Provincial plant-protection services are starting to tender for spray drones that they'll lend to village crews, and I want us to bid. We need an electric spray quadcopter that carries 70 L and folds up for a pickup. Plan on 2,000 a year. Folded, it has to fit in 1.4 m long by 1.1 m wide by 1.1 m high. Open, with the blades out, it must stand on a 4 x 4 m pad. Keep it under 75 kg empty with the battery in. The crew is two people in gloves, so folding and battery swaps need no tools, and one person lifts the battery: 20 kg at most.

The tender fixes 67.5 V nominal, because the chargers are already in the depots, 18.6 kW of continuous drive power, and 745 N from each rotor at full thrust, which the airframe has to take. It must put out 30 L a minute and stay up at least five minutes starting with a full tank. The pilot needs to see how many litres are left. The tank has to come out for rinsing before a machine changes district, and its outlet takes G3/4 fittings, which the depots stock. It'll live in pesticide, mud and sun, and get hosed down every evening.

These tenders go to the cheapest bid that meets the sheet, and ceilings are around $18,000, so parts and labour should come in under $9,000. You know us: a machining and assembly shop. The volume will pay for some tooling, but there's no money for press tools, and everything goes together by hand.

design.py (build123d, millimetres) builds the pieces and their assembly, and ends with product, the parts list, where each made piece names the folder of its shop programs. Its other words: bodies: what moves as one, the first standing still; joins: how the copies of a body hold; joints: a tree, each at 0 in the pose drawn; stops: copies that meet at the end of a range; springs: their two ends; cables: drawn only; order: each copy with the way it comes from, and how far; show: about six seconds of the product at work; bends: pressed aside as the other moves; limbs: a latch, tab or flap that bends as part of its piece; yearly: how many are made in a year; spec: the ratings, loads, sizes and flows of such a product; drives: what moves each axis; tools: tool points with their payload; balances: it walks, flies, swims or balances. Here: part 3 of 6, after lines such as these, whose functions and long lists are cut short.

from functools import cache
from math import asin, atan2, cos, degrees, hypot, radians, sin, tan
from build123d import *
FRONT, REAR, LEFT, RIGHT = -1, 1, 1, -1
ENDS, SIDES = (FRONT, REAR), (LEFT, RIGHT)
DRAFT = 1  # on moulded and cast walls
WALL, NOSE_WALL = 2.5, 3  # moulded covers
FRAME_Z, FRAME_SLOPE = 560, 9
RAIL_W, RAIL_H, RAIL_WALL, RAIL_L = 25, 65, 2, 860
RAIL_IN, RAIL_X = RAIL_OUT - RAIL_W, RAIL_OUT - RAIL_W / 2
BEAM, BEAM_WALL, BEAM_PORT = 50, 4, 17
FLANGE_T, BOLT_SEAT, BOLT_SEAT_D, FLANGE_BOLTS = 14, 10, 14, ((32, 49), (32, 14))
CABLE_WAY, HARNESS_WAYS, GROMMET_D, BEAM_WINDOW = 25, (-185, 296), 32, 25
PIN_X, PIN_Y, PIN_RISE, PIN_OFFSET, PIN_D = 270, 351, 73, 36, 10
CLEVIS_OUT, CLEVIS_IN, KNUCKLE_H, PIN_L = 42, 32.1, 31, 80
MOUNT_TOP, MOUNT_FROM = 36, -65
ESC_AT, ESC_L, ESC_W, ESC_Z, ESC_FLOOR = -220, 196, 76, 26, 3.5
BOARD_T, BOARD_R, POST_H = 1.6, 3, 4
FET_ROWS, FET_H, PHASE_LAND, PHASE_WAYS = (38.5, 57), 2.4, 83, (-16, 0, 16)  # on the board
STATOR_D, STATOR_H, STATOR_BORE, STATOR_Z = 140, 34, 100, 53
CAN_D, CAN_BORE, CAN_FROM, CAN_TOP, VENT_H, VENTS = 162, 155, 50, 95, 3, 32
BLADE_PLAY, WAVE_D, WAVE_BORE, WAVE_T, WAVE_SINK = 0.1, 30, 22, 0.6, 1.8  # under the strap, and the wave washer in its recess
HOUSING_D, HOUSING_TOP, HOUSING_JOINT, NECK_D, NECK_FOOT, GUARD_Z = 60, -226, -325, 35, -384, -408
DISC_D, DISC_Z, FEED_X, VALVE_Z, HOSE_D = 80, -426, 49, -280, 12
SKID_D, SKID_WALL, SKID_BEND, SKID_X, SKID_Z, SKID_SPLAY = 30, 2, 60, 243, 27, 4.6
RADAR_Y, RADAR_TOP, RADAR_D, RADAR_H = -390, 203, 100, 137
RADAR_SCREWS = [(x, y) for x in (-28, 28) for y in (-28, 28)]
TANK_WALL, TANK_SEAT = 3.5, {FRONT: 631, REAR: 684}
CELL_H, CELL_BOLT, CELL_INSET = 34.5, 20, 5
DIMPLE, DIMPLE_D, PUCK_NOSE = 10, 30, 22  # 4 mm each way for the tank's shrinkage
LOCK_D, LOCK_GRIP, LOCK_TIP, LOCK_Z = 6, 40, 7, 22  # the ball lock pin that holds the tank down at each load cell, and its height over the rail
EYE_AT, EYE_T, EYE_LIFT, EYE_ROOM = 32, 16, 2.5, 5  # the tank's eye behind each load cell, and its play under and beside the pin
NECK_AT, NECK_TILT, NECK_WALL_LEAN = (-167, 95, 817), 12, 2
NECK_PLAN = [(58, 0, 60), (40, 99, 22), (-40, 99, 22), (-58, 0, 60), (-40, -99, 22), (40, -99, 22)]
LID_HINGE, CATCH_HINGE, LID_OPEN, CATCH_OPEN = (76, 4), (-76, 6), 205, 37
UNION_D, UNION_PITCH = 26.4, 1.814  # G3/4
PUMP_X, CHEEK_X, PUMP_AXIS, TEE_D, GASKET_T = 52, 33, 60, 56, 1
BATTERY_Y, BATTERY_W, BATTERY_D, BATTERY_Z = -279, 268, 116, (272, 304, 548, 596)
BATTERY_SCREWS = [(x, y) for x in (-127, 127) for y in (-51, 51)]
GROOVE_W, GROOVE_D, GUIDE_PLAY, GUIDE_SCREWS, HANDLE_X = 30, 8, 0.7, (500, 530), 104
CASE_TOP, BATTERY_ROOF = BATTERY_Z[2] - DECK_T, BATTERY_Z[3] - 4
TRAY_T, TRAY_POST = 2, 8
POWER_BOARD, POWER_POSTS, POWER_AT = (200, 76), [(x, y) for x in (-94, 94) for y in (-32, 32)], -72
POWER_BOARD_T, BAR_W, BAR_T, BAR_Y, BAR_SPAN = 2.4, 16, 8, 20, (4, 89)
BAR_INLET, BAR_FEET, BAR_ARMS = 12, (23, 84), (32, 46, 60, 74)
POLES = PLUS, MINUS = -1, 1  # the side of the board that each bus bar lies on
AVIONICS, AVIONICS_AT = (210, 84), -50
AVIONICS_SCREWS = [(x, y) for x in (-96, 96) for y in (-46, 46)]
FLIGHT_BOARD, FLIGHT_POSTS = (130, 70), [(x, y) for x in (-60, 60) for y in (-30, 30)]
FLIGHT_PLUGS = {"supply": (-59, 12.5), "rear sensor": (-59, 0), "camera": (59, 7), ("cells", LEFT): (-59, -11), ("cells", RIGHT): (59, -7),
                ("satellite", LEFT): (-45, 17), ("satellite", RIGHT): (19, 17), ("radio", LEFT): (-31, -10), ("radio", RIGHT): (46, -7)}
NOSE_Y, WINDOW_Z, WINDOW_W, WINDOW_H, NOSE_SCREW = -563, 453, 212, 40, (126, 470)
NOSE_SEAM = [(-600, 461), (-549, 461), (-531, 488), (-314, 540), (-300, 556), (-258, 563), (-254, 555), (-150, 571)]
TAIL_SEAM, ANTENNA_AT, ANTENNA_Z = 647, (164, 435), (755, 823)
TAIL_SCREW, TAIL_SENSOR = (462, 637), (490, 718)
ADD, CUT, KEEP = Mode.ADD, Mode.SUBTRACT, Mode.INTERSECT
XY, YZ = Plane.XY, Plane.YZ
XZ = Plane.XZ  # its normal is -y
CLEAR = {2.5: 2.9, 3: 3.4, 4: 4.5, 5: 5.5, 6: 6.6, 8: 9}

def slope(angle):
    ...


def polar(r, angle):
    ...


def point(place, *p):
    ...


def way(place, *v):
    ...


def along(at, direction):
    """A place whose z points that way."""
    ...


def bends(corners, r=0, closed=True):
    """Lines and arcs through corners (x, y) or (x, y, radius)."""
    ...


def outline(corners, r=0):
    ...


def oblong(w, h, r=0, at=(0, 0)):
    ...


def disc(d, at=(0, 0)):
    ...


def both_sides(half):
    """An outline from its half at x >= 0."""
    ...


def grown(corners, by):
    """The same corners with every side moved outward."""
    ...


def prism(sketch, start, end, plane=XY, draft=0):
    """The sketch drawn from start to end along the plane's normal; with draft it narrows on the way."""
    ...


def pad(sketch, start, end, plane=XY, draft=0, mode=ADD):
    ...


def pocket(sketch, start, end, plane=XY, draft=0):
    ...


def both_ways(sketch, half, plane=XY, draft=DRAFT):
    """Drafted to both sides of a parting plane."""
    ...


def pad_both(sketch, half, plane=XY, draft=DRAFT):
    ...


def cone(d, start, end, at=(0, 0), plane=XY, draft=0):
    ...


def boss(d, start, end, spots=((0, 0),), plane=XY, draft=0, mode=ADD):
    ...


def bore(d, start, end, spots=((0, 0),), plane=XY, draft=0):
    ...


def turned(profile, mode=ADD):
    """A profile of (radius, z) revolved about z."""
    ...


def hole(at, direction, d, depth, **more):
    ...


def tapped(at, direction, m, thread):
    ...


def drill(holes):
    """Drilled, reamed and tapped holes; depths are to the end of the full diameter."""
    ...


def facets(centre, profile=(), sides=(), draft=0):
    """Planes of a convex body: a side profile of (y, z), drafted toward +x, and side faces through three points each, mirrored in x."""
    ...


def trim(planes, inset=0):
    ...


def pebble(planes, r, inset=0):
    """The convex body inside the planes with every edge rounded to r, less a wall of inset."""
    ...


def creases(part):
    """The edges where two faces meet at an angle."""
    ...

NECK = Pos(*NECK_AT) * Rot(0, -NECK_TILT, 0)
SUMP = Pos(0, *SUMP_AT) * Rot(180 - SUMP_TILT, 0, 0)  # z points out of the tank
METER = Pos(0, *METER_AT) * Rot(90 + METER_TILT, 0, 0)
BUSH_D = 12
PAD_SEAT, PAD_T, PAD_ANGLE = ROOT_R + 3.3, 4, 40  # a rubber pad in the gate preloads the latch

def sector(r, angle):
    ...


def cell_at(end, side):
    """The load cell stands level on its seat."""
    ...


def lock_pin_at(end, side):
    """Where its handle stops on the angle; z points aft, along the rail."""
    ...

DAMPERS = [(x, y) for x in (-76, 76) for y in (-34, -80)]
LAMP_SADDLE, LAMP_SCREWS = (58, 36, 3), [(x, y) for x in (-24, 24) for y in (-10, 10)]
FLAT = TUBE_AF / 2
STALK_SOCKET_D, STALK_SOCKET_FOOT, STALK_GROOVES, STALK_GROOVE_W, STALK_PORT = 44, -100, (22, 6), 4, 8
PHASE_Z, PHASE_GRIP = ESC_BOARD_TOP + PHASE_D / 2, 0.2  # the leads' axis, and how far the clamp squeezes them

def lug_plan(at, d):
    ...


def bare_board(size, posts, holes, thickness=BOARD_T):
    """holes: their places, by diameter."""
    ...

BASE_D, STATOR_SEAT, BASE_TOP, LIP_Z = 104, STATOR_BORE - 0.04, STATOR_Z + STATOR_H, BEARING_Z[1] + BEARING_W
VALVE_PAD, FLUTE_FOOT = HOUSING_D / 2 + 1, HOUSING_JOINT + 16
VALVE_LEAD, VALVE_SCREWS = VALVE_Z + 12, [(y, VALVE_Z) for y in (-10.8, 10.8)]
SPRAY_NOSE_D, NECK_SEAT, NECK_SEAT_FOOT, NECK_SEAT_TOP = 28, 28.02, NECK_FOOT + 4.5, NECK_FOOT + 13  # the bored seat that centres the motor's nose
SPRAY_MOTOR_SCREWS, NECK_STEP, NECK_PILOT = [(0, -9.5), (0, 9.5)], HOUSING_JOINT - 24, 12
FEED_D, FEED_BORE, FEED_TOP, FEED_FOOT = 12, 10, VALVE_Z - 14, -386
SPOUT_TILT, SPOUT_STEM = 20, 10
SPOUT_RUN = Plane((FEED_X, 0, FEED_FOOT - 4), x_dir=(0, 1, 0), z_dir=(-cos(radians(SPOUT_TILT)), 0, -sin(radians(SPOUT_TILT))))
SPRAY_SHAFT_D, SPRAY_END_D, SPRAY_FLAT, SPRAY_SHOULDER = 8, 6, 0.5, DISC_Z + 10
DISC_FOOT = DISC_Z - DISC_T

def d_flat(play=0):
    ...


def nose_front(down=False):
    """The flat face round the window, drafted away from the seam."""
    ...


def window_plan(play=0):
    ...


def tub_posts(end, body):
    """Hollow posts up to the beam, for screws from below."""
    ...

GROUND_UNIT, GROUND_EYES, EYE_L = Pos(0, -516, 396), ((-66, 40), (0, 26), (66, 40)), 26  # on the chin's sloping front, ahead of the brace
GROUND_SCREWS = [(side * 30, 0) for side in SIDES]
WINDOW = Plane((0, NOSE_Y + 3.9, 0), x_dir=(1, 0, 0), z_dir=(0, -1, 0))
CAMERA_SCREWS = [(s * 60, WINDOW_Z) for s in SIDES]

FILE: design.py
def make_window():
    """A smoked, ribbed pane with an oval ridge round the camera; its flange lies behind cover and chin."""
    bosses = [(s * NOSE_SCREW[0], NOSE_SCREW[1]) for s in SIDES]
    flange = outline(both_sides([(NOSE_SCREW[0] + 6, WINDOW_Z + 23.5), (NOSE_SCREW[0] + 6, WINDOW_Z + 6), (WINDOW_W / 2 + 1, WINDOW_Z - 21.5)]), 4)
    with BuildPart() as p:
        pad((flange & oblong(300, 60, at=(0, NOSE_SEAM[0][1] - 30.5))).face(), 0, 2)
        trim([Plane(WINDOW.location.inverse() * nose_front(down=True).location)], WALL)  # the face that is bonded to the chin
        pad(flange, 0, -2)
        pad(window_plan(), 0, 3.6, draft=2)
        pocket(oblong(WINDOW_W - 5, WINDOW_H - 5, 16.5, (0, WINDOW_Z)), -2, 1.4, draft=2)
        pad(oblong(112, 28, 13.5, (0, WINDOW_Z)), 3.6, 5)
        pocket(oblong(84, 14, 6.5, (0, WINDOW_Z)), 3.6, 5)
        add([prism(oblong(1.6, 26 - 0.9 * max(x - 88, 0), at=(s * x, WINDOW_Z)), 3.6, 4.4) for x in range(62, 100, 5) for s in SIDES])
        boss(6.5, -2, -10.5, bosses, draft=DRAFT)
        boss(6.5, 1.4, -7, CAMERA_SCREWS, draft=DRAFT)
        bore(2.3, 0, -10.5, bosses)
        bore(2.3, 1, -7, CAMERA_SCREWS)
    return p.part


def tail_sides(down=False):
    """Side and corner faces, which cover and tub share at the seam."""
    z, lean = TAIL_SEAM + (-50 if down else 50), 2 if down else 5
    return [((232, 400, TAIL_SEAM), (232, 450, TAIL_SEAM), (232 - lean, 400, z)), ((232, 474, TAIL_SEAM), (196, 500, TAIL_SEAM), (232 - lean, 474 - lean / 2, z))]


@cache
def tail_body(inset=0):
    low = TAIL_SEAM - 30
    spine = facets((0, 420, 690), [(340, low), (343, 736), (357, 763), (486, 738), (504.5, low)], [((136, 355, 762), (100, 484, 738), (176, 345, 700))])
    wings = facets((0, 420, 680), [(342, low), (347, 738), (480, 728), (503, low)],
                   [*tail_sides(), ((150, 350, 738), (150, 480, 728), (226, 400, 702)), ((232, 362, TAIL_SEAM), (200, 343, TAIL_SEAM), (226, 365, 700))])
    with BuildPart() as p:
        add([pebble(spine, 8, inset), pebble(wings, 20, inset)])
        for side in SIDES:
            add(Pos(side * ANTENNA_AT[0], ANTENNA_AT[1], 0) * Solid.make_cone(30 - inset, 23 - inset, ANTENNA_Z[0] - 700 - inset, XY.offset(700)))
    return p.part


def tail_vents():
    """Over the avionics' fins."""
    return [prism(outline([(s * 42, 330), (s * 108, 330), (s * 120, 356), (s * 42, 356)], 2), 738, 780, draft=-DRAFT) for s in SIDES]


def tail_notches():
    """Over the corners, and over the harness."""
    corners = [prism(outline([(320, 600), (320, 682), (426, 668, 8), (436, 600)]), s * 200, s * 260, YZ) for s in SIDES]
    return corners + [prism(outline([(s * 144, 600), (s * 147, 661, 4), (s * 177, 661, 4), (s * 180, 600)]), -350, -330, XZ) for s in SIDES]


TAB_X, TAB_T = 228.8, 4
ANTENNA_LEAD, ANTENNA_WAY, SENSOR_WAY = -8, 11, 12  # the holes pass an SMA and an M8 plug


@cache
def tail_cover_moulding():
    with BuildPart() as p:
        add(tail_body())
        add(tail_body(WALL), mode=CUT)
        split(bisect_by=XY.offset(TAIL_SEAM), keep=Keep.TOP)
        for s in SIDES:
            add(prism(oblong(TAB_T, 16, at=(s * (TAB_X - TAB_T / 2), TAIL_SCREW[0])), TAIL_SCREW[1] - 7, 690, draft=-0.6) & tail_body(WALL / 2))
        add(tail_vents() + tail_notches(), mode=CUT)
        bore(CLEAR[5], 740, 760, [(s * ANTENNA_AT[0] + 6, ANTENNA_AT[1]) for s in SIDES])
        bore(ANTENNA_WAY, 740, 760, [(s * ANTENNA_AT[0] + ANTENNA_LEAD, ANTENNA_AT[1]) for s in SIDES])
    return p.part


def tail_sensor_at():
    """On the spine's rear face; z points aft."""
    normal = Vector(0, 738 - TAIL_SEAM + 30, 504.5 - 486).normalized()
    return Plane((0, 486 + (738 - TAIL_SENSOR[1]) * normal.Z / normal.Y, TAIL_SENSOR[1]), x_dir=(1, 0, 0), z_dir=normal).location


def tail_holes(cover):
    holes = [hole((s * 233, *TAIL_SCREW), (-s, 0, 0), 4 if cover else CLEAR[3], 10) for s in SIDES]
    if not cover:
        return holes + [hole((s * 204, 496, TAIL_SEAM - 16), (-s * 0.585, -0.811, 0), 7, 7) for s in SIDES]
    return holes + [hole(point(tail_sensor_at(), x, 0, 0), way(tail_sensor_at(), 0, 0, -1), d, 4) for x, d in ((-20, CLEAR[3]), (0, SENSOR_WAY), (20, CLEAR[3]))]


def make_tail_cover():
    with BuildPart() as p:
        add(tail_cover_moulding())
        drill(tail_holes(True))
    return p.part


@cache
def tail_tub_body(inset=0):
    high = TAIL_SEAM + 30
    return pebble(facets((0, 440, 600), [(330, high), (352, 590), (418, 527), (484, 527), (498, 584), (501, high)], [*tail_sides(True), ((230, 400, 598), (230, 470, 598), (160, 450, 527))]), 8, inset)


def tail_tub_openings():
    legs = [prism(oblong(80, 120, 12, (s * 214, 374)), 500, 700) for s in SIDES]
    return legs + [prism([(320, 700), (320, 590), (380, 590), (382, 700)], -200, 200, YZ)]


@cache
def tail_tub_moulding():
    with BuildPart() as p:
        add(tail_tub_body())
        add(tail_tub_body(WALL), mode=CUT)
        split(bisect_by=XY.offset(TAIL_SEAM), keep=Keep.BOTTOM)
        add(tail_tub_openings(), mode=CUT)
        tub_posts(REAR, tail_tub_body(WALL / 2))
        bore(6, 520, 535, [(0, 450)])  # drains the wash water
    return p.part


def make_tail_tub():
    with BuildPart() as p:
        add(tail_tub_moulding())
        drill(tail_holes(False))
    return p.part


AVIONICS_FLOOR, AVIONICS_H, AVIONICS_FINS, DAMPER_H = 3.5, 44, 69, 15
AVIONICS_VENT, VENT_D = (86, 0), 6  # a membrane over it lets the barometers read the air outside
BULKHEADS = {"M8": (8, 0.5, 12, 14), "SMA": (6.35, 0.706, 9, 10)}  # thread, pitch, flange and length outside
BULKHEAD_AT = {"supply": (22, 30), "rear sensor": (0, 30), "camera": (22, 30), **{(plug, side): at for side in SIDES for plug, at in (("cells", (-22, 30)), ("satellite", (11, 15)), ("radio", (-11, 15)))}}


def bulkhead_kind(plug):
    return "SMA" if plug[0] in ("satellite", "radio") else "M8"


def bulkhead_at(plug):
    """On the case's end wall that lies nearest to its plug on the board; z points out."""
    (y, z), out = BULKHEAD_AT[plug], 1 if FLIGHT_PLUGS[plug][0] > 0 else -1
    return along((out * (AVIONICS[0] / 2 - (z - AVIONICS_FLOOR) * slope(DRAFT)), y, z), (out, 0, slope(DRAFT)))


def avionics_dampers():
    return [(x, y - AVIONICS_AT) for x, y in DAMPERS]


@cache
def avionics_base_casting():
    with BuildPart() as p:
        pad(oblong(*AVIONICS, 5), 0, AVIONICS_FLOOR, draft=DRAFT)
        for at in AVIONICS_SCREWS:
            pad(lug_plan(at, 9), 0, AVIONICS_FLOOR, draft=DRAFT)
        boss(7, AVIONICS_FLOOR, AVIONICS_FLOOR + POST_H, FLIGHT_POSTS, draft=2)
        boss(9, AVIONICS_FLOOR, AVIONICS_FLOOR + POST_H, avionics_dampers(), draft=2)
        bore(VENT_D, AVIONICS_FLOOR, 0, [AVIONICS_VENT], draft=DRAFT)
    return p.part


def avionics_base_holes():
    holes = [hole((*at, 0), (0, 0, 1), CLEAR[3], AVIONICS_FLOOR + 1) for at in AVIONICS_SCREWS] + [tapped((*at, 0), (0, 0, 1), 3, 9) for at in FLIGHT_POSTS]
    return holes + [tapped((*at, 0), (0, 0, 1), 4, 10) for at in avionics_dampers()]


def make_avionics_base():
    with BuildPart() as p:
        add(avionics_base_casting())
        drill(avionics_base_holes())
    return p.part


def avionics_body(inset=0):
    return prism(oblong(AVIONICS[0] - 2 * inset, AVIONICS[1] - 2 * inset, 5 - inset), AVIONICS_FLOOR - inset, AVIONICS_H - inset, draft=DRAFT)


@cache
def avionics_case_casting():
    with BuildPart() as p:
        add(avionics_body())
        add([prism(oblong(3, AVIONICS[1] - 8, at=(s * (48 + 12 * k), 0)), AVIONICS_H, AVIONICS_FINS, draft=DRAFT) for k in range(5) for s in SIDES])
        add([prism(lug_plan(at, 9.2), AVIONICS_FLOOR, 20, draft=DRAFT) for at in AVIONICS_SCREWS])
        add(avionics_body(2), mode=CUT)
    return p.part


AVIONICS_HOLES = [tapped((*at, AVIONICS_FLOOR), (0, 0, 1), 3, 9) for at in AVIONICS_SCREWS]
AVIONICS_HOLES += [hole(bulkhead_at(plug).position, way(bulkhead_at(plug), 0, 0, -1), round(BULKHEADS[bulkhead_kind(plug)][0] + 0.16, 1), 3) for plug in BULKHEAD_AT]


def make_avionics_case():
    with BuildPart() as p:
        add(avionics_case_casting())
        drill(AVIONICS_HOLES)
    return p.part


def make_flight_board():
    return bare_board(FLIGHT_BOARD, FLIGHT_POSTS, {})


def bar_feet():
    return [(pole * x, BAR_Y) for pole in POLES for x in BAR_FEET]


def make_power_board():
    return bare_board(POWER_BOARD, POWER_POSTS, {4.3: bar_feet()}, POWER_BOARD_T)


TUB_WALL, TUB_TOP, GEL_TOP, STRIP_W, STRIP_T = 2, 32, 29, 16, 5  # above the tray's underside
BAR_TOP = POWER_BOARD_T + BAR_T
STRIP_Z, TUB_BACK = TRAY_POST + BAR_TOP, POWER_AT + POWER_BOARD[1] / 2 + 1


def tub_room(top):
    return prism(oblong(POWER_BOARD[0] + 2, POWER_BOARD[1] + 2, BOARD_R + 1, (0, POWER_AT)), TRAY_T + TUB_WALL, top, draft=-DRAFT)


def tail_dam(play=0):
    """The battery plug's tails cross the tub's wall in this moulding."""
    half = BAR_INLET + STRIP_W / 2 + 2 + play
    return outline(both_sides([(half, STRIP_Z - 2 - play), (half + 0.5, TUB_TOP)]))


def tub_notch():
    return prism(tail_dam(0.1), -TUB_BACK + 1, -TUB_BACK - 4, XZ)


def power_posts():
    return [(x, y + POWER_AT) for x, y in POWER_POSTS]


def make_power_tub():
    """Holds the gel round the board and its bus bars; the board's screws clamp it to the tray."""
    with BuildPart() as p:
        pad(oblong(*(size + 2 + 2 * TUB_WALL for size in POWER_BOARD), BOARD_R + 1 + TUB_WALL, (0, POWER_AT)), TRAY_T, TUB_TOP, draft=-DRAFT)
        add([tub_room(TUB_TOP), tub_notch()], mode=CUT)
        boss(8, TRAY_POST, TRAY_T + TUB_WALL, power_posts(), draft=-DRAFT)
        bore(4.4, TRAY_POST, TRAY_T, power_posts(), draft=-DRAFT)
    return p.part


BAR_HOLES = [tapped((x, 0, BAR_T), (0, 0, -1), m, BAR_T + 2) for m, row in ((6, [BAR_INLET]), (4, BAR_FEET), (5, BAR_ARMS)) for x in row]


def make_bus_bar():  # carries the arms' current past the board
    with BuildPart() as p:
        pad(oblong(BAR_W, BAR_T, at=(0, BAR_T / 2)), *BAR_SPAN, YZ)
        drill(BAR_HOLES)
    return p.part


# ---------------------------------------------------------------- tank

TANK_PARTING, SHOULDER_R = ((-201, 664), (314, 716)), 24
LEDGE_Z, LEDGE_NIBS = 505, (-75, 10, 95)


def tank_band(y):
    """Height of the widest line, where the mould parts."""
    (y0, z0), (y1, z1) = TANK_PARTING
    return z0 + (z1 - z0) * (y - y0) / (y1 - y0)


def shoulder_facets():
    plan = [(0, -206), (188, -206), (244, -150), (244, 254), (186, 316), (0, 316)]
    walls = [((*a, tank_band(a[1])), (*b, tank_band(b[1])), (a[0] - 1.5 * (a[0] > 0), a[1] * 0.994, tank_band(a[1]) + up * 40)) for a, b in zip(plan, plan[1:]) for up in (1, -1)]
    roof = [((0, -206, 690), (9, -206, 690), (0, -179, 726)), ((0, -179, 726), (9, -179, 726), (0, 112, 792)), ((0, 112, 792), (9, 112, 792), (0, 266, 795)), ((0, 266, 794), (9, 266, 794), (0, 314, 742))]
    bevels = [((152, -179, 726), (128, 112, 792), (244, -150, 693)), ((128, 112, 792), (144, 266, 795), (244, 160, 749)), ((152, -179, 726), (188, -206, 690), (244, -150, 693)), ((144, 266, 795), (186, 316, 744), (244, 254, 744))]
    planes = facets((0, 50, 700), sides=walls + roof + bevels)
    return [p for k, p in enumerate(planes) if k % 2 == 0 or abs(p.z_dir.X) > 1e-3]


def floor_plane(z):
    return Plane((0, 0, z), z_dir=(0, 0, -1))


def neck_body(inset):
    plan = [(*tuple(point(NECK, x, y, 0))[:2], r) for x, y, r in NECK_PLAN]
    foot = tank_band(NECK_AT[1]) + 14
    wall = prism(outline(grown(plan, (NECK_AT[2] - foot) * slope(NECK_WALL_LEAN) - inset)), foot + inset, 850, draft=NECK_WALL_LEAN)
    neck = wall.split(Plane(NECK).offset(-inset), Keep.BOTTOM)
    return neck.fillet(8 - inset, neck.faces().sort_by(Axis.Z)[-1].edges())

def tank_seats():
    return [point(cell_at(end, side), 0, 0, CELL_H) for end in ENDS for side in SIDES]


@cache
def tank_body(inset=0):
    """Shoulders over the rails, a waist between them, a tapering sump with a raised panel on each side, and the neck. It holds 73 L, so 70 L leave 3 L of air."""
    step = [(15, 597), (105, TANK_SEAT[REAR], 30), (400, TANK_SEAT[REAR]), (400, 597)]
    waist = facets((0, 50, 580), [(-198, 674), (-196, 570), (-147, 451), (188, 447), (242, 484), (290, 578), (308, 728)],
                   [((196, 0, 690), (196, 9, 690), (192.5, 0, 500)), ((193, 0, 500), (193, 9, 500), (187, 0, 456)), ((196, -156, 640), (160, -192, 640), (160, -189, 590)),
                    ((191, 187, 526), (141, 247, 501), (166, 153, 471))])
    sump = facets((0, 30, 400), [(-20, 253), (115, 286), (204, 500), (-140, 520)])[:3] + [Plane(SUMP), Plane(METER)]
    sump += facets((0, 30, 400), sides=[((175, 0, 470), (175, 9, 470), (165, 0, 270))])
    panel = facets((0, 30, 400), [(-14, 303), (82, 322), (146, 510), (-78, 510), (-52, 330)], [((184, 0, 470), (184, 9, 470), (177, 0, 300))])  # raised, not sunk, so that it draws
    with BuildPart() as p:
        add(pebble([*shoulder_facets(), floor_plane(TANK_SEAT[FRONT])], SHOULDER_R, inset))
        pocket(outline(grown(step, inset)), -300, 300, YZ)
        fillet(creases(p.part), 10 - inset)
        add(neck_body(inset))
        fillet([e for e in creases(p.part) if e.bounding_box().max.Z < NECK_AT[2] - 22], 14 + inset)
        for planes, r in ((waist, 14), (sump, 14), (panel, 11)):
            add(pebble(planes, r, inset))
            fillet([e for e in creases(p.part) if e.center().Z < 700], 6 + inset)
        for side in SIDES:
            for z, nibs in ((LEDGE_Z, LEDGE_NIBS), (LEDGE_Z - 7, ())):
                ledge = [(side * x, up) for x, up in ((190.2, 440), (190.2 + (z - 442) / 80, z - 2), (195, z + 3), (230, z + 3), (230, 440))]
                add([prism(ledge, -start - 7, -end + 7, XZ).offset_3d([], 1 + inset, kind=Kind.ARC) for start, end in zip((-220, *nibs), (*nibs, 320))], mode=CUT)
        for seat in tank_seats():
            dimple = cone(DIMPLE_D - 1.4, seat.Z - 0.8, seat.Z - DIMPLE - 3.2, (seat.X, seat.Y), draft=-10)
            add(dimple.offset_3d([], 0.8 + inset, kind=Kind.ARC), mode=CUT)
            fillet([e for e in creases(p.part) if (e.center() - seat).length < DIMPLE_D + 4], 2.5 if inset else 5)
    return p.part


MOUTH = [(x, y, 12) for x, y, _ in grown(NECK_PLAN, -20)]
MOUTH_FROM, MOUTH_TO = NECK_AT[2] + 9, NECK_AT[2] - 14
OUTLET_HOLE = hole(SUMP.position, way(SUMP, 0, 0, -1), 24, 6)


@cache
def make_tank():
    with BuildPart() as p:
        add(tank_body())
        add(tank_body(TANK_WALL), mode=CUT)
        pocket(Pos(*NECK_AT[:2]) * outline(MOUTH), MOUTH_FROM, MOUTH_TO)
        drill([OUTLET_HOLE])
    return p.part


RING_T, LID_Z, LID_H, HINGE_D, LUG_W = 3, 6, 12, 4, 6
SEAL_AT, SEAL_W, SEAL_H = -4, 8, 4.2  # a foam ring in the filler ring's groove, which a rib of the lid squeezes to 3
HINGE_LUGS, CATCH_LUGS, CATCH_W = (-26.7, 26.7), (-17.4, 17.4), 30
VENT_SCREWS, VENT_HOLE, VENT_RISE = [(0, -28), (0, 28)], 3.8, 4


def lug_pair(at, spots, root, low):
    """Upright ears for a pin along y; they stand on the parting at low."""
    x, z = at
    out = 1 if x > 0 else -1
    ear = outline([(root, low), (x + out * 6, low), (x + out * 5.7, z + 6, 5.5), (x - out * 5.7, z + 6, 4), (x - out * 6, RING_T), (root, RING_T)])
    for y in spots:
        add(prism(ear, -y - LUG_W, -y + LUG_W, XZ) & prism(oblong(200, LUG_W - 1.5, at=(0, y)), low, 20, draft=0.6))


def seal_band(width, at=SEAL_AT):
    return Face(bends(grown(NECK_PLAN, at + width / 2)), [bends(grown(NECK_PLAN, at - width / 2))])


def ring_room():
    return prism(outline(grown(NECK_PLAN, 4)), -13, 0, draft=2)


@cache
def filler_ring_moulding():
    with BuildPart() as p:
        pad(outline(grown(NECK_PLAN, 6.6)), -12, RING_T, draft=2)
        for edge in (-1, 1):
            pad(seal_band(1.6, SEAL_AT + edge * (SEAL_W / 2 + 0.8)), RING_T, RING_T + 2)
        lug_pair(LID_HINGE, HINGE_LUGS, 55, -12)
        lug_pair(CATCH_HINGE, CATCH_LUGS, -55, -12)
        add(ring_room(), mode=CUT)
        pocket(outline(MOUTH), -1, RING_T)
    return p.part


PIN_GRIP, PIN_PLAY = HINGE_D - 0.03, HINGE_D + 0.2  # the pins' knurls bite in lid and catch


def pin_holes(at, half, d, **more):
    return [hole((at[0], side * half, at[1]), (0, -side, 0), d, min(half, 12) + 4, **more) for side in SIDES]


FILLER_RING_HOLES = pin_holes(LID_HINGE, 30, PIN_PLAY) + pin_holes(CATCH_HINGE, 20, PIN_PLAY)


def make_filler_ring():
    with BuildPart() as p:
        add(filler_ring_moulding())
        drill(FILLER_RING_HOLES)
    return p.part


def lid_recesses():
    return [outline([(sx * 6, sy * 15), (sx * 15, sy * 8), (sx * 40, sy * 8), (sx * 30, sy * 74), (sx * 6, sy * 74)], 4) for sx in SIDES for sy in SIDES]


def lid_body(inset=0):
    with BuildPart() as p:
        pad(outline(grown(NECK_PLAN, 6.5 - inset)), LID_Z - inset, LID_Z + LID_H - inset, draft=2)
        for recess in lid_recesses():
            pocket(Face(recess.outer_wire().offset_2d(inset * 0.8)) if inset else recess, LID_Z + LID_H + 1, LID_Z + LID_H - 5 - inset, draft=3)
    return p.part


def under_hinge():
    return prism(oblong(14, 50, at=(LID_HINGE[0] - 11, 0)), 0, LID_Z + 5)


HOOK_R = 21  # hook and ridge meet on an arc about the catch's pin, so that the lid can't push the catch open


def about_catch(r, angle):
    x, z = polar(r, angle)
    return CATCH_HINGE[0] + x, CATCH_HINGE[1] + z


def ridge_section():
    top, x = LID_Z + LID_H, CATCH_HINGE[0] + 14
    return (outline([(x - 0.1, top - 0.5), (x + 6, top - 0.5), (x + 6, top + 3), (x, top + 3)]) & disc(2 * HOOK_R - 0.04, CATCH_HINGE)).face()


@cache
def lid_moulding():
    x, z = LID_HINGE
    knuckle = outline([(62, LID_Z + 4), (x - 7, LID_Z + 4), (x - 4.2, z - 4.2, 3.5), (x + 4.5, z - 4.2, 4), (x + 4, LID_Z + 8, 7), (62, LID_Z + 8)])
    with BuildPart() as p:
        add(lid_body())
        for y in (-22, 22):
            add(prism(knuckle, -y - 6, -y + 6, XZ) & prism(oblong(200, 4.4, at=(0, y)), -2, 20, draft=0.6))
        pad([(58, -24), (x - 8, -24), (x - 8, 24), (58, 24)], LID_Z + 5, LID_Z + 8)
        add(prism(ridge_section(), -9, 9, XZ) & prism(oblong(200, 14), LID_Z + LID_H - 1, 30, draft=2))
        add(lid_body(WALL), mode=CUT)
        pad(seal_band(2.4), LID_Z + LID_H - WALL, LID_Z, draft=DRAFT)
        boss(6, LID_Z + LID_H - WALL, LID_Z + 2, VENT_SCREWS, draft=DRAFT)
        bore(2.3, LID_Z + LID_H, LID_Z + 4, VENT_SCREWS)
        bore(VENT_HOLE, LID_Z, LID_Z + LID_H, [(0, 0), *(polar(6.5, 60 * k) for k in range(6))])
    return p.part


LID_HOLES = pin_holes(LID_HINGE, 26, 3.8, ream=PIN_GRIP)


def make_lid():
    with BuildPart() as p:
        add(lid_moulding())
        drill(LID_HOLES)
    return p.part


def catch_section():
    """Swings up over the lid's ridge, and the ramp on its nose draws the seal tight; the tail below the pin is the thumb's."""
    x, z = CATCH_HINGE
    top, roof = LID_Z + LID_H, LID_Z + LID_H + 3.6
    hook = outline([(x - 4, z - 22, 1), (x - 1, z - 22, 1), (x + 1.6, z), (x + 1.6, roof, 1), (x + 13, roof), about_catch(HOOK_R - 1, 42), about_catch(HOOK_R, 39), (x + 19.6, top + 0.1), (x + 21.4, top + 1.6, 0.8),
                    (x + 16.4, roof + 3, 4), (x - 1.6, roof + 3, 3), (x - 1.6, z)])
    return (hook - (disc(2 * HOOK_R, CATCH_HINGE) & oblong(12, 12, at=(x + 17, roof - 6))) + disc(8.6, CATCH_HINGE)).face()


CATCH_HOLES = pin_holes(CATCH_HINGE, CATCH_W / 2, 3.8, ream=PIN_GRIP)


@cache
def catch_moulding():
    with BuildPart() as p:
        pad_both(catch_section(), CATCH_W / 2, XZ, 0.55)
        add(both_ways(disc(3.4, CATCH_HINGE), CATCH_W / 2, XZ, -0.55), mode=CUT)
    return p.part


def make_catch():
    with BuildPart() as p:
        add(catch_moulding())
        drill(CATCH_HOLES)
    return p.part


def make_vent_cap():
    """A teardrop hood over the vent valve, on a flange with two ears; the air comes in under its rim, through the lid's recesses."""
    drop = outline([(23, -23, 22), (23, 23, 22), (-18, 23, 22), (-60, 0, 4), (-18, -23, 22)])
    with BuildPart() as p:
        pad(drop, VENT_RISE, VENT_RISE + 3, draft=2)
        pad(both_sides([(0, -38, 4), (14, -15), (14, 15), (0, 38, 4)]), VENT_RISE, 0, draft=2)
        boss(44, VENT_RISE, 0, draft=2)
        bore(39, 0, VENT_RISE, draft=2)
        bore(3.2, VENT_RISE, 0, VENT_SCREWS, draft=-DRAFT)
    return p.part


PAD_H, METER_SCREWS = 13, [(-20, 0), (20, 0)]
SUMP_TAP = [hole((0, 0, PAD_H), (0, 0, -1), 24.5, PAD_H + 6, tap=UNION_D, pitch=UNION_PITCH, tap_depth=PAD_H + 4)]


BRACKET_TOE = [(-42.4, 0), (-66, -27), (-78, -17)]  # round the tank's lowest edge


@cache
def pump_bracket_moulding():
    """Welded on the tank: the outlet's boss, and two cheeks that cradle the filter and its pumps."""
    cheek = outline([(32, 0), *BRACKET_TOE, (-44, 16, 20), (-27, PUMP_AXIS - 14), (22, PUMP_AXIS - 14), (23, 14, 8), (32, 8)]) - disc(TEE_D + 0.4, (0, PUMP_AXIS))
    with BuildPart() as p:
        pad(oblong(2 * CHEEK_X, 60), 0, 3)
        for side in SIDES:
            add(prism(cheek.face(), -50, 50, YZ) & prism(oblong(4.4, 200, at=(side * CHEEK_X, 0)), -28, PUMP_AXIS, draft=0.55))
        boss(33.5, 3, PAD_H, draft=DRAFT)
        bore(24.3, 0, PAD_H, draft=DRAFT)
    return p.part


def make_pump_bracket():
    with BuildPart() as p:
        add(pump_bracket_moulding())
        drill(SUMP_TAP)
    return p.part


def make_meter_pad():  # welded on the tank, so that no screw goes through its wall
    with BuildPart() as p:
        pad(oblong(60, 30, 5), 0, 3)
        boss(9, 3, PAD_H, METER_SCREWS, draft=DRAFT)
        bore(3.3, PAD_H, 2, METER_SCREWS, draft=0.6)
    return p.part


EYE_FOOT, EYE_WALL, EYE_BAR, EYE_WEB = (20, 24, 3), 4.5, 8, 3
EYE_CORES, EYE_CORE_D = [(s * x, z) for s in SIDES for x, z in ((2.3, 3.8), (6.6, 3.8), (9.6, 7))] + [(-9, 23.5), (7.8, 23.5)], 2.6  # from the bar's underside; they keep it from sinking


def eye_at(end, side):
    """Under the tank's shoulder, over the lock pin; x points outboard."""
    return Pos(side * RAIL_X, cell_at(end, side).position.Y + EYE_AT, TANK_SEAT[end]) * Rot(0, 0, 90 - 90 * side)


def make_tank_eye():
    """Hangs round the lock pin without touching it, so that the cells weigh the whole tank. Its window is crowned to the pin's slope."""
    pin, (wide, long, thick) = (eye_at(FRONT, LEFT).inverse() * lock_pin_at(FRONT, LEFT)).position, EYE_FOOT
    floor = pin.Z - pin.Y * slope(FRAME_SLOPE) - LOCK_D / 2 - EYE_LIFT
    inner, low, roof = LOCK_D / 2 + EYE_ROOM, floor - EYE_BAR, floor + EYE_LIFT + LOCK_D + EYE_ROOM
    outer, edge = inner + EYE_WALL, wide / 2 - CELL_INSET - 1
    body = [(-outer, low, 5), (outer, low, 5), (outer, roof, 12), (edge - 1, -1), (-outer, -1)]
    recess = [(-inner, roof + EYE_WALL), (inner - 2, roof + EYE_WALL), (edge - EYE_WALL + 0.5, -thick - 0.8), (-inner - 1, -thick - 0.8)]
    with BuildPart() as p:
        pad_both(oblong(wide, thick, at=(-CELL_INSET, -thick / 2)), long / 2, XZ, 0.55)
        pad_both(outline(body), EYE_T / 2, XZ)
        add(both_ways(outline([(-inner, floor, 4), (inner, floor, 4), (inner, roof, 5), (-inner, roof, 5)]), EYE_T / 2, XZ, -FRAME_SLOPE), mode=CUT)
        for face in ENDS:
            pocket(outline(recess, 1.5), face * EYE_T / 2, face * EYE_WEB / 2, XZ, DRAFT)
            bore(EYE_CORE_D, face * EYE_T / 2, face * EYE_WEB / 2, [(x, low + z) for x, z in EYE_CORES], XZ, DRAFT)
    return p.part


# ---------------------------------------------------------------- battery

def battery_plan(wall=0):
    """With a groove in each end for the guides."""
    w, d, g = BATTERY_W / 2, BATTERY_D / 2, GROOVE_W / 2
    return grown(both_sides([(w, -d), (w, -g), (w - GROOVE_D, -g), (w - GROOVE_D, g), (w, g), (w, d)]), -wall)


def battery_section():
    with BuildSketch() as s:
        add(outline(battery_plan(), 1))
        add([oblong(3, BATTERY_D + 4, 0.8, (x, 0)) for x in range(-108, 109, 18)])
        add([oblong(BATTERY_W + 3, 5, 1, (0, y)) for y in (-40, -19, 19, 40)])
        add(outline(battery_plan(2.8), 0.5), mode=CUT)
        add([oblong(11, 11, 3, at) for at in BATTERY_SCREWS])
        add([disc(3.3, at) for at in BATTERY_SCREWS], mode=CUT)
    return s.face()


BATTERY_HOLES = [tapped((*at, z), (0, 0, up), 4, 14) for at in BATTERY_SCREWS for z, up in ((BATTERY_Z[1], 1), (CASE_TOP, -1))]


def make_battery_case():
    with BuildPart() as p:
        pad(battery_section(), BATTERY_Z[1], CASE_TOP)
        drill(BATTERY_HOLES)
    return p.part


def battery_base_room():
    return prism(outline(battery_plan(WALL), 0.5), BATTERY_Z[1] + 1, BATTERY_Z[0] + 4 + WALL, draft=0.6)


def battery_wells(start, end):
    return [cone(7.6, start, end, at, draft=-0.55) for at in BATTERY_SCREWS]


def make_battery_base():
    """A tray on four hollow feet, with a bumper at each corner; ribs inside carry the cells, and a membrane in its floor lets the pack breathe."""
    low, high = BATTERY_Z[:2]
    with BuildPart() as p:
        pad(outline(battery_plan(), 1), high, low + 4, draft=0.6)
        for x, y in BATTERY_SCREWS:
            pad(oblong(22, 22, 7, (x - 2.5 * x / abs(x), y - 2.5 * y / abs(y))), high, low + 4, draft=0.6)
        add(battery_base_room(), mode=CUT)
        bore(VENT_D, low + 4 + WALL, low, draft=DRAFT)
        add([prism(oblong(2, BATTERY_D - 4, at=(x, 0)), low + 5, high, draft=0.6) for x in range(-100, 101, 40)])
        boss(12, high, low + 5, BATTERY_SCREWS, draft=-0.55)
        boss(13, low + 4, low, BATTERY_SCREWS, draft=2)
        add(battery_wells(high - 4, low), mode=CUT)
        bore(CLEAR[4], high, high - 5, BATTERY_SCREWS)
    return p.part


PLUG_Y, PLUG_W, NOSE_END, WELL_TOP = -82, 92, -102, 577
CONTACTS, FLOAT = (50, 18), 1.5  # the body of plug and socket; the socket floats twice as far as the guides let the pack stray
WELL = tuple(size + 2 * FLOAT for size in CONTACTS)
PANEL, PANEL_TOP, BUTTON_AT, BUTTON_D, GAUGE, GAUGE_Y, GAUGE_LEAD = (80, 52, -73), BATTERY_ROOF + 4, (27, -63), 12, (44, 10), -90, 8
PLUG_SCREWS = [(s * 33, PLUG_Y) for s in SIDES]
HANDLE_Y, TROUGH, TROUGH_FLOOR = 8, (168, 84), 576  # 38 mm for a gloved hand under the bar


def top_plan(inset=0):
    nose = oblong(PLUG_W - 2 * inset, -NOSE_END - 2 * inset, 6 - inset, (0, NOSE_END / 2))
    return oblong(BATTERY_W + 2 - 2 * inset, BATTERY_D + 2 - 2 * inset, 6 - inset), nose


def plug_well(wall=0):
    return prism(oblong(WELL[0] + 2 * wall, WELL[1] + 2 * wall, 3 + wall, (0, PLUG_Y)), WELL_TOP, CASE_TOP, draft=-DRAFT)


def make_battery_deck():
    """Shuts the grooves and the nose from below, and rests on the guides. The socket hangs in its well."""
    body, nose = top_plan()
    with BuildPart() as p:
        pad((body + nose).face(), CASE_TOP, BATTERY_Z[2])
        add(plug_well(2))
        add([prism(oblong(11, 7.5, 3.5, (x - 1.7 * x / abs(x), y)), WELL_TOP, BATTERY_Z[2], draft=-0.6) for x, y in PLUG_SCREWS])
        add(plug_well(), mode=CUT)
        pocket(oblong(CELL_PACK[0], CELL_PACK[1] - 6, 6), CASE_TOP, BATTERY_Z[2])
        bore(3.5, WELL_TOP, BATTERY_Z[2], PLUG_SCREWS, draft=0.55)
        bore(CLEAR[4], CASE_TOP, BATTERY_Z[2], BATTERY_SCREWS)
    return p.part


def trough(inset=0):
    """Under the handle, with a drain to the rear."""
    basin = oblong(TROUGH[0] + 2 * inset, TROUGH[1] + 2 * inset, 10 + inset, (0, HANDLE_Y))
    return prism((basin + oblong(10 + 2 * inset, 40, at=(0, BATTERY_D / 2))).face(), TROUGH_FLOOR - inset, BATTERY_Z[3], draft=-2)


def battery_top_body(inset=0):
    with BuildPart() as p:
        for plan, roof in zip(top_plan(inset), (BATTERY_ROOF, BATTERY_ROOF + 3)):
            pad(plan, BATTERY_Z[2] - inset, roof - inset, draft=2)
        add(trough(inset), mode=CUT)
    return p.part


def handle_screws():
    return [(s * HANDLE_X, HANDLE_Y) for s in SIDES]


def make_battery_top():
    """Ribbed like a grille; its nose covers the socket, and has a panel for the button and the charge gauge."""
    low, high = BATTERY_Z[2:]
    with BuildPart() as p:
        add(battery_top_body())
        add([prism(oblong(2, TROUGH[1] - 22, at=(x, HANDLE_Y)), TROUGH_FLOOR, TROUGH_FLOOR + 1.5, draft=2) for x in range(-77, 78, 7) if abs(x) > 6])
        add([prism(oblong(2, 24, 0.6, (s * x, y)), BATTERY_ROOF, BATTERY_ROOF + 1.5, draft=2) for s in SIDES for x in (109, 117) for y in (-32, 38)])
        pad(oblong(*PANEL[:2], 3, (0, PANEL[2])), PANEL_TOP - 1, PANEL_TOP, draft=2)
        pad(oblong(GAUGE[0] + 4, GAUGE[1] + 4, 3, (0, GAUGE_Y)), PANEL_TOP, PANEL_TOP + 1.2, draft=2)
        pocket(oblong(GAUGE[0] + 0.4, GAUGE[1] + 0.4, 1.2, (0, GAUGE_Y)), PANEL_TOP, PANEL_TOP + 1.2, draft=-2)
        add(battery_top_body(WALL), mode=CUT)
        bore(BUTTON_D + 0.2, PANEL_TOP, PANEL_TOP - 4, [BUTTON_AT], draft=DRAFT)
        pocket(oblong(8, 4, 1, (GAUGE_LEAD, GAUGE_Y)), PANEL_TOP, PANEL_TOP - 4, draft=DRAFT)
        boss(12.4, low, high - 5, BATTERY_SCREWS, draft=-0.6)
        for x, y in handle_screws():
            for run in (-9, 9):
                pad(oblong(2.4, BATTERY_D - 3, at=(x + run, 0)), high - 5, high - 24, draft=0.6)  # under the handle's feet
        add(battery_wells(low + 4, high), mode=CUT)
        bore(CLEAR[4], low, low + 5, BATTERY_SCREWS)
        bore(CLEAR[6], high - 8, high, handle_screws())
    return p.part


HANDLE_H, HANDLE_W = 30, 22


def handle_section():
    x = HANDLE_X
    return both_sides([(x + 13, HANDLE_H, 6), (x + 13, 0), (x - 10, 0), (x - 14, HANDLE_H - 8, 6)])


HANDLE_HOLES = [tapped((s * HANDLE_X, 0, 0), (0, 1, 0), 6, 14) for s in SIDES]


@cache
def handle_forging():
    with BuildPart() as p:
        pad_both(outline(handle_section()), HANDLE_W / 2, draft=1.5)
    return p.part


def make_battery_handle():
    with BuildPart() as p:
        add(handle_forging())
        drill(HANDLE_HOLES)
    return p.part


# ---------------------------------------------------------------- bought parts

HEADS = {  # diameter, height, key
    "ISO4762": {3: (5.5, 3, 2.5), 4: (7, 4, 3), 5: (8.5, 5, 4), 6: (10, 6, 5), 8: (13, 8, 6)},
    "ISO7380": {3: (5.7, 1.65, 2), 4: (7.6, 2.2, 2.5), 5: (9.5, 2.75, 3), 6: (10.5, 3.3, 4), 8: (14, 4.4, 5)},
    "ISO10642": {5: (11.2, 3.1, 3)},
    "TAPPING": {2.9: (5.5, 2.4, 2), 3.5: (6.6, 2.9, 2.4), 4.2: (8, 3.5, 3)}}
NUTS = {4: (7, 3.2, 5), 5: (8, 4.7, 6.2), 8: (13, 6.8, 9.2)}
WASHER_T = 1.6


def hexagon(af):
    return outline([polar(af / 2 / cos(radians(30)), 60 * k) for k in range(6)])


@cache
def make_screw(kind, d, length):
    head, high, key = HEADS[kind][d]
    r, top = d / 2, head / 2
    tip = [(0, -length), (0.1 * d, -length), (r, 0.8 * d - length)] if kind == "TAPPING" else [(0, -length), (0.8 * r, -length), (r, 0.12 * d - length)]
    crown = {"ISO4762": [(top, 0.9 * high), (0.9 * top, high)], "ISO7380": [(top, 0.15 * high), (0.82 * top, 0.6 * high), (0.42 * top, high)], "TAPPING": [(top, 0.55 * high), (0.66 * top, high)]}[kind]
    with BuildPart() as p:
        turned([*tip, (r, 0), (top, 0), *crown, (0, high)])
        pocket(hexagon(key), high, 0.45 * high)
    return p.part


def make_countersunk_screw(d, length):
    head, high, key = HEADS["ISO10642"][d]
    with BuildPart() as p:
        turned([(0, -length), (0.4 * d, -length), (d / 2, 0.1 * d - length), (d / 2, -high), (head / 2, 0), (0, 0)])
        pocket(hexagon(key), 0, -0.6 * high)
    return p.part


def make_dowel(d, length):
    return make_round((0, 0), (0.4 * d, 0), (d / 2, 0.1 * d), (d / 2, length - 0.1 * d), (0.4 * d, length), (0, length))


@cache
def make_nut(d):
    af, body, high = NUTS[d]
    with BuildPart() as p:
        pad(hexagon(af), 0, body)
        boss(0.94 * af, body, high)
        bore(d, 0, high)
    return p.part


def make_ring(bore_d, outer_d, length):
    with BuildPart() as p:
        boss(outer_d, 0, length)
        if bore_d:
            bore(bore_d, 0, length)
    return p.part


def make_round(*profile):
    with BuildPart() as p:
        turned(list(profile))
    return p.part


def make_block(w, d, h, r=0):
    with BuildPart() as p:
        pad(oblong(w, d, r), 0, h)
    return p.part


def make_fold_pin():
    with BuildPart() as p:
        turned([(0, -PIN_L - 13), (4, -PIN_L - 13), (4, -PIN_L), (PIN_D / 2 - 0.015, -PIN_L), (PIN_D / 2 - 0.015, 0), (8, 0), (8, 5), (7, 6), (0, 6)])
        pocket(hexagon(5), 6, 2)
    return p.part


def make_fold_bush():
    inner, outer = PIN_D / 2 + 0.02, BUSH_D / 2 + 0.01
    return make_round((inner, -16), (outer - 0.4, -16), (outer, -15.2), (outer, 0), (9, 0), (9, 1), (inner + 0.4, 1), (inner, 0.6))


def make_blade_spring():
    """Three waves, pressed from 2.5 to the height of their recess: 190 N at 910 MPa."""
    def section(angle):
        z = (WAVE_SINK + BLADE_PLAY) / 2 + (WAVE_SINK + BLADE_PLAY - WAVE_T) / 2 * cos(radians(3 * angle))
        return Rot(0, 0, angle) * (XZ * oblong((WAVE_D - WAVE_BORE) / 2, WAVE_T, at=((WAVE_D + WAVE_BORE) / 4, z))).outer_wire()
    with BuildPart() as p:
        add([Solid.make_loft([section(start + 15 * k) for k in range(13)], ruled=True) for start in (0, 180)])
    return p.part


def make_gate_pad():
    with BuildPart() as p:
        pad(sector(PAD_SEAT + 0.1, PAD_ANGLE), -8, 8)
        bore(2 * (PAD_SEAT + 0.1 - PAD_T), -8, 8)
    return p.part


def make_grommet():
    """Its groove takes the rail's wall."""
    r = GROMMET_D / 2
    return make_round((r - 2, 2, 1), (r + 2, 2, 1), (r + 2, 0), (r, 0), (r, -RAIL_WALL), (r + 0.8, -RAIL_WALL), (r, -RAIL_WALL - 1.5), (r - 2, -RAIL_WALL - 1.5))


BUSHES = {"Edge bush": (BEAM_WINDOW, BEAM_WALL), "Corner liner": (CABLE_WAY, FLANGE_T + RAIL_W)}  # hole and length


def make_bush(name):  # keeps the cables off a metal edge
    r, length = BUSHES[name][0] / 2, BUSHES[name][1]
    return make_round((r - 0.7, -length), (r + 0.012, -length), (r + 0.012, 0), (r + 2, 0), (r + 2, 1.5), (r - 0.7, 1.5, 1))


ARM_LUG_T, ARM_LUG_AT, ARM_LUG_H = 1.5, 11.5, 16


def make_arm_lug():
    """Its sleeved barrel stands upright."""
    with BuildPart() as p:
        pad(oblong(10, ARM_LUG_AT + 10, 4.5, (0, -ARM_LUG_AT / 2)), 0, ARM_LUG_T)
        boss(8, 0, ARM_LUG_H, [(0, -ARM_LUG_AT)])
        bore(6, 3, ARM_LUG_H, [(0, -ARM_LUG_AT)])
        bore(5.3, 0, ARM_LUG_T)
    return p.part


HARNESS_CLIP_AT, HARNESS_LOOP, PLUG_CLIP_H = 34, (20.5, 32), 16.5  # from the rail; the loop's height and width; the front plug's axis over its clip's foot


def make_harness_clip():  # a tie on an adhesive foot, round a rear arm's socket and the thin leads beside it
    high, wide = HARNESS_LOOP
    with BuildPart() as p:
        pad(oblong(10, 28, at=(5, 0)), -14, 14, YZ)
        pad(oblong(COUPLER_D + 2.6, wide + 2.6, COUPLER_D / 2 + 1.25, (high, 0)), -2.4, 2.4, YZ)
        pocket(oblong(COUPLER_D, wide, COUPLER_D / 2 - 0.05, (high, 0)), -15, 15, YZ)
    return p.part


def make_plug_clip():  # a tie on an adhesive foot, round a front arm's socket
    with BuildPart() as p:
        pad(oblong(6, 28, at=(3 - PLUG_CLIP_H, 0)), -14, 9)
        boss(COUPLER_D + 2.6, -2.4, 2.4)
        bore(COUPLER_D, -3, 3)
    return p.part


TIE_RUNS, TIED_R, TIED_ANGLE = (240, 50), SKID_D / 2 + 2.2, 45


def make_cable_tie():
    """Round a front leg and the cables beside it, which lie toward +x."""
    with BuildPart() as p:
        for wall, mode in ((1, ADD), (0, CUT)):
            r, bump = SKID_D / 2 + wall, TIED_R + 2.2 + wall
            pad((disc(2 * r) + outline([polar(r, -50), (bump, -5, 2 + wall), (bump, 5, 2 + wall), polar(r, 50)])).face(), -2, 2, mode=mode)
    return p.part


TERMINAL_X, BULLET_D, BULLET_L = -78, 8, 12  # the face of the stator's socket block, and the plugs in it


def make_stator():
    """36 teeth with their coils, which end in a block of three sockets."""
    with BuildPart() as p:
        boss(STATOR_BORE + 10, STATOR_Z, BASE_TOP)
        add([Rot(0, 0, 10 * k) * prism(oblong(15.5, 5, at=(STATOR_D / 2 - 7.8, 0)), STATOR_Z, BASE_TOP) for k in range(36)])
        add([Rot(0, 0, 10 * k) * prism(oblong(11.5, 9, at=(STATOR_D / 2 - 8, 0)), STATOR_Z - 4, BASE_TOP + 3.5) for k in range(36)])
        z, back = ESC_Z + PHASE_Z, MOUNT_FROM - 0.5
        pad([(TERMINAL_X, z - 6), (back, z - 6), (back, z), (-57, z), (-57, STATOR_Z - 4), (-68, STATOR_Z - 4), (-68, z + 6), (TERMINAL_X, z + 6)], -23, 23, XZ)
        bore(BULLET_D - 0.04, TERMINAL_X, TERMINAL_X + BULLET_L - 1, [(y, z) for y in PHASE_WAYS], YZ)
        bore(STATOR_BORE + 0.04, STATOR_Z, BASE_TOP)
    return p.part


def make_phase_plug():
    r = BULLET_D / 2
    return make_round((0, 2 - BULLET_L), (r - 1, 2 - BULLET_L), (r, 3 - BULLET_L), (r, 0), (r + 1.5, 0), (r + 1.5, BULLET_L, 1), (0, BULLET_L))


def make_magnet_ring():
    """A steel back ring with 42 magnets."""
    with BuildPart() as p:
        boss(CAN_BORE - 0.08, STATOR_Z, BASE_TOP)
        bore(CAN_BORE - 5, STATOR_Z, BASE_TOP)
        add([Rot(0, 0, 360 * k / 42) * prism(oblong(4.6, 8.8, at=(STATOR_D / 2 + 3.2, 0)), STATOR_Z, BASE_TOP) for k in range(42)])
    return p.part

LEAD_D, LEAD_THREAD, LEAD_PLUG_L = 12, 8, 32  # M12 x 1
LEAD_SOCKETS = {"Pump": along((0, 31, 68), (0, 1, 0)), "Flow meter": along((0, 13, PAD_H + 11), (0, 1, 0)), "Radar": Pos(0, 0, 0), "Ground unit": Pos(50, 0, 9),
                **{("Lamp", side): along((-side * 22, 22, 20), (0, 1, 0)) for side in SIDES}}  # in each unit's own frame; z points out


def lead_socket(place):
    add(place * cone(LEAD_D, -1, LEAD_THREAD))


def make_lead_plug():
    return make_round((LEAD_D / 2, 1), (7.2, 1), (7.2, 12), (6.5, 12), (6.5, 24), (4, LEAD_PLUG_L), (0, LEAD_PLUG_L), (0, LEAD_THREAD), (LEAD_D / 2, LEAD_THREAD))


def make_socket_cap():
    return make_round((LEAD_D / 2, 1), (7.2, 1), (7.2, LEAD_THREAD + 2, 1), (0, LEAD_THREAD + 2), (0, LEAD_THREAD), (LEAD_D / 2, LEAD_THREAD))


COUPLER_D, COUPLER_SOCKET_L, COUPLER_PLUG_L, COUPLER_SPIGOT = 20, 34, 14, (16, 14)  # the plug passes every bush on its way to the arm


def make_arm_socket():
    r, (d, depth) = COUPLER_D / 2, COUPLER_SPIGOT
    return make_round((d / 2 + 0.5, 0), (r, 0), (r, COUPLER_SOCKET_L, 1), (0, COUPLER_SOCKET_L), (0, depth), (d / 2, depth), (d / 2, 0.5))


def make_arm_plug():
    r, (d, depth) = COUPLER_D / 2, COUPLER_SPIGOT
    return make_round((0, -COUPLER_PLUG_L), (r, -COUPLER_PLUG_L, 1), (r, 0), (d / 2 + 0.02, 0), (d / 2 + 0.02, depth - 1), (d / 2 - 0.5, depth - 0.5), (0, depth - 0.5))


def make_load_cell():
    """On an M6 stud, with a rubber puck whose nose stands in the tank's dimple."""
    rim = CELL_H - DIMPLE - 1
    return make_round((0, -6), (3, -6), (3, 0), (12, 0), (12, 6), (5, 6), (5, 10), (14, 10, 3), (14, rim, 1), (PUCK_NOSE / 2, rim), (PUCK_NOSE / 2, CELL_H, 2), (0, CELL_H))


def make_lock_pin():
    """Its two balls spring out behind the seat's wall, and stay locked until the button in its handle is pressed; they are drawn in one with it"""
    r, tip = LOCK_D / 2 - 0.03, -LOCK_GRIP - LOCK_TIP
    with BuildPart() as p:
        turned([(0, tip), (r - 1, tip), (r, tip + 1.5), (r, 0), (5, 0), (5, 3), (3.5, 6), (3.5, 12), (5, 15), (5, 18), (2.5, 18), (2.5, 22, 1), (0, 22)])
        with Locations([(s * (LOCK_D / 2 - 0.5), 0, -LOCK_GRIP - 0.8) for s in SIDES]):
            Sphere(1)
    return p.part


LAMP, LAMP_BACK = (68, 112), 28


def make_lamp():
    with BuildPart() as p:
        pad(oblong(*LAMP, 3), LAMP_BACK, LAMP_BACK + 11)
        pocket(oblong(48, 78, 2), LAMP_BACK + 9, LAMP_BACK + 12)
        add([prism(oblong(60 if y < 0 else 26, 3, at=(0, y)), LAMP_BACK - 9, LAMP_BACK) for y in (-48, -39, -30, 30, 39, 48)])
        for side in SIDES:  # a socket on each side of the tube, so that one lamp serves left and right
            add(LEAD_SOCKETS["Lamp", side] * prism(oblong(16.4, 16.4, 2), -12, 0))
            lead_socket(LEAD_SOCKETS["Lamp", side])
        pad(oblong(*LAMP_SADDLE), 0.5, LAMP_BACK)
        bore(SKID_D, -30, 30, plane=XZ)
        bore(4, 0, 12, LAMP_SCREWS)
    return p.part


def make_lamp_lens():
    with BuildPart() as p:
        pad(oblong(47.8, 77.8, 2), LAMP_BACK + 9, LAMP_BACK + 10)
        boss(6, LAMP_BACK + 10, LAMP_BACK + 11, [(x, y) for x in (-15, -5, 5, 15) for y in range(-30, 31, 12)], draft=35)
    return p.part


def make_radar():
    r = RADAR_D / 2
    with BuildPart() as p:
        turned([(0, -RADAR_H), (r - 1, -RADAR_H, 3), (r, -5), (r + 5, -5), (r + 5, 0), (0, 0)])
        bore(4, 0, -9, RADAR_SCREWS)
        lead_socket(LEAD_SOCKETS["Radar"])
    return p.part


def make_antenna():
    high = ANTENNA_Z[1] - ANTENNA_Z[0]
    with BuildPart() as p:
        turned([(0, 0), (19.5, 0), (16.5, high, 2), (0, high)])
        bore(5, 0, 10, [(6, 0)])
    return p.part


def make_rod_antenna():
    with BuildPart() as p:
        turned([(0, -FLAT), (10, -FLAT), (10, -FLAT - 3), (6.5, -FLAT - 12), (3.5, -FLAT - 165, 2), (0, -FLAT - 165)])
        boss(STALK_PORT - 0.1, -FLAT, -FLAT + 6)
    return p.part


def make_camera():
    """Two lenses on one board, behind the window."""
    with BuildPart() as p:
        pad(oblong(132, 26, 3, (0, WINDOW_Z)), -7, -9)
        pad(oblong(104, 26, 3, (0, WINDOW_Z)), -9, -24)
        boss(15, -7, 0.5, [(s * 30, WINDOW_Z) for s in SIDES])
        bore(3.2, -7, -9, CAMERA_SCREWS)
    return p.part


def make_ground_unit():
    """All three look straight down: the height sensors through panes that slope with the chin, the camera from a block that stands out of it."""
    with BuildPart() as p:
        for x, w in GROUND_EYES:
            eye = prism(oblong(w - 0.6, EYE_L - 0.6, 3.7, (x, 0)), -27, 6)
            add(eye.split(Plane((0, 0, -16), z_dir=(0, slope(39), 1))) if x else eye)
        boss(16, -27, -28)
        pad(oblong(180, EYE_L + 2, 3), 6, 9)
        bore(3.2, 6, 9, GROUND_SCREWS)
        lead_socket(LEAD_SOCKETS["Ground unit"])
    return p.part


def make_tail_sensor():
    with BuildPart() as p:
        pad(oblong(62, 26, 4), 0, 14, draft=5)
        bore(3, 0, 7, [(-20, 0), (20, 0)])
    return p.part


def make_damper():
    """A waisted gel bobbin with an M4 stud on top and an M4 hole below. On four, the box swings at 9 Hz sideways and 17 Hz upright; the blades pass at 38 to 54."""
    waist = [(7.5, 3), (4.5, 6, 3), (4.5, DAMPER_H - 4.5, 3), (7.5, DAMPER_H - 1.5)]
    return make_round((2, 0), (7.5, 0), *waist, (7.5, DAMPER_H), (2, DAMPER_H), (2, DAMPER_H + 7), (0, DAMPER_H + 7), (0, 5), (2, 5))


SPRAY_MOTOR_TOP = NECK_STEP + WALL + 74


def make_spray_motor():
    """Its can stands on the neck's step, which takes its heat; its bearing nose reaches down to the neck's foot."""
    z = NECK_FOOT + WALL
    with BuildPart() as p:
        boss(SPRAY_NOSE_D - 3, z, z + 3, draft=-25)
        boss(SPRAY_NOSE_D, z + 3, NECK_STEP + WALL)
        boss(36, NECK_STEP + WALL, SPRAY_MOTOR_TOP)
        bore(SPRAY_SHAFT_D + 0.04, z, SPRAY_MOTOR_TOP - 6)
        bore(3, z, z + 6, SPRAY_MOTOR_SCREWS)
    return p.part


def make_spray_rotor():
    with BuildPart() as p:
        boss(SPRAY_SHAFT_D, SPRAY_SHOULDER, SPRAY_MOTOR_TOP - 6)
        pad(d_flat(), DISC_FOOT + 0.3, SPRAY_SHOULDER)
        bore(3, DISC_FOOT, DISC_FOOT + 10)
    return p.part


def make_valve():
    with BuildPart() as p:
        pad(oblong(4, 30, at=(VALVE_PAD + 2, 0)), VALVE_Z - 12, VALVE_Z + 5)
        pad(oblong(23, 15, 4, (FEED_X - 2.5, 0)), VALVE_Z - 16, VALVE_Z - 4)
        add(Pos(FEED_X, 0) * make_round((0, FEED_TOP - 10), (7.8, FEED_TOP - 10), (7.8, VALVE_Z + 30), (10, VALVE_Z + 30), (10, VALVE_Z + 36), (8, VALVE_Z + 36), (8, VALVE_Z + 52), (0, VALVE_Z + 52)))
        bore(FEED_D - 0.08, FEED_TOP, FEED_TOP - 10, [(FEED_X, 0)])
        bore(8, FEED_TOP, VALVE_Z + 52, [(FEED_X, 0)])
        bore(HOSE_D, VALVE_Z + 38, VALVE_Z + 52, [(FEED_X, 0)])
        bore(3.2, VALVE_PAD, VALVE_PAD + 5, VALVE_SCREWS, YZ)
    return p.part


def make_spout():
    """A push-in tee; its slanted run ends in a stem, which goes into the guard's collar."""
    with BuildPart() as p:
        boss(15, FEED_FOOT + 9, FEED_FOOT - 4, [(FEED_X, 0)])
        boss(12, -18, 31, plane=SPOUT_RUN)
        boss(SPOUT_STEM + 0.09, 31, 38, plane=SPOUT_RUN)
        bore(7, -3, 38, plane=SPOUT_RUN)
        bore(FEED_D - 0.08, FEED_FOOT + 9, FEED_FOOT, [(FEED_X, 0)])
        bore(7, FEED_FOOT, FEED_FOOT - 4, [(FEED_X, 0)])
    return p.part


FILTER_TILT = 30


def union_nut(place, length):
    """Ribbed, for the hand."""
    add(place * cone(41, 0, length))
    add([place * Rot(0, 0, 30 * k) * prism(oblong(6, 4, at=(21, 0)), 0, length) for k in range(12)])
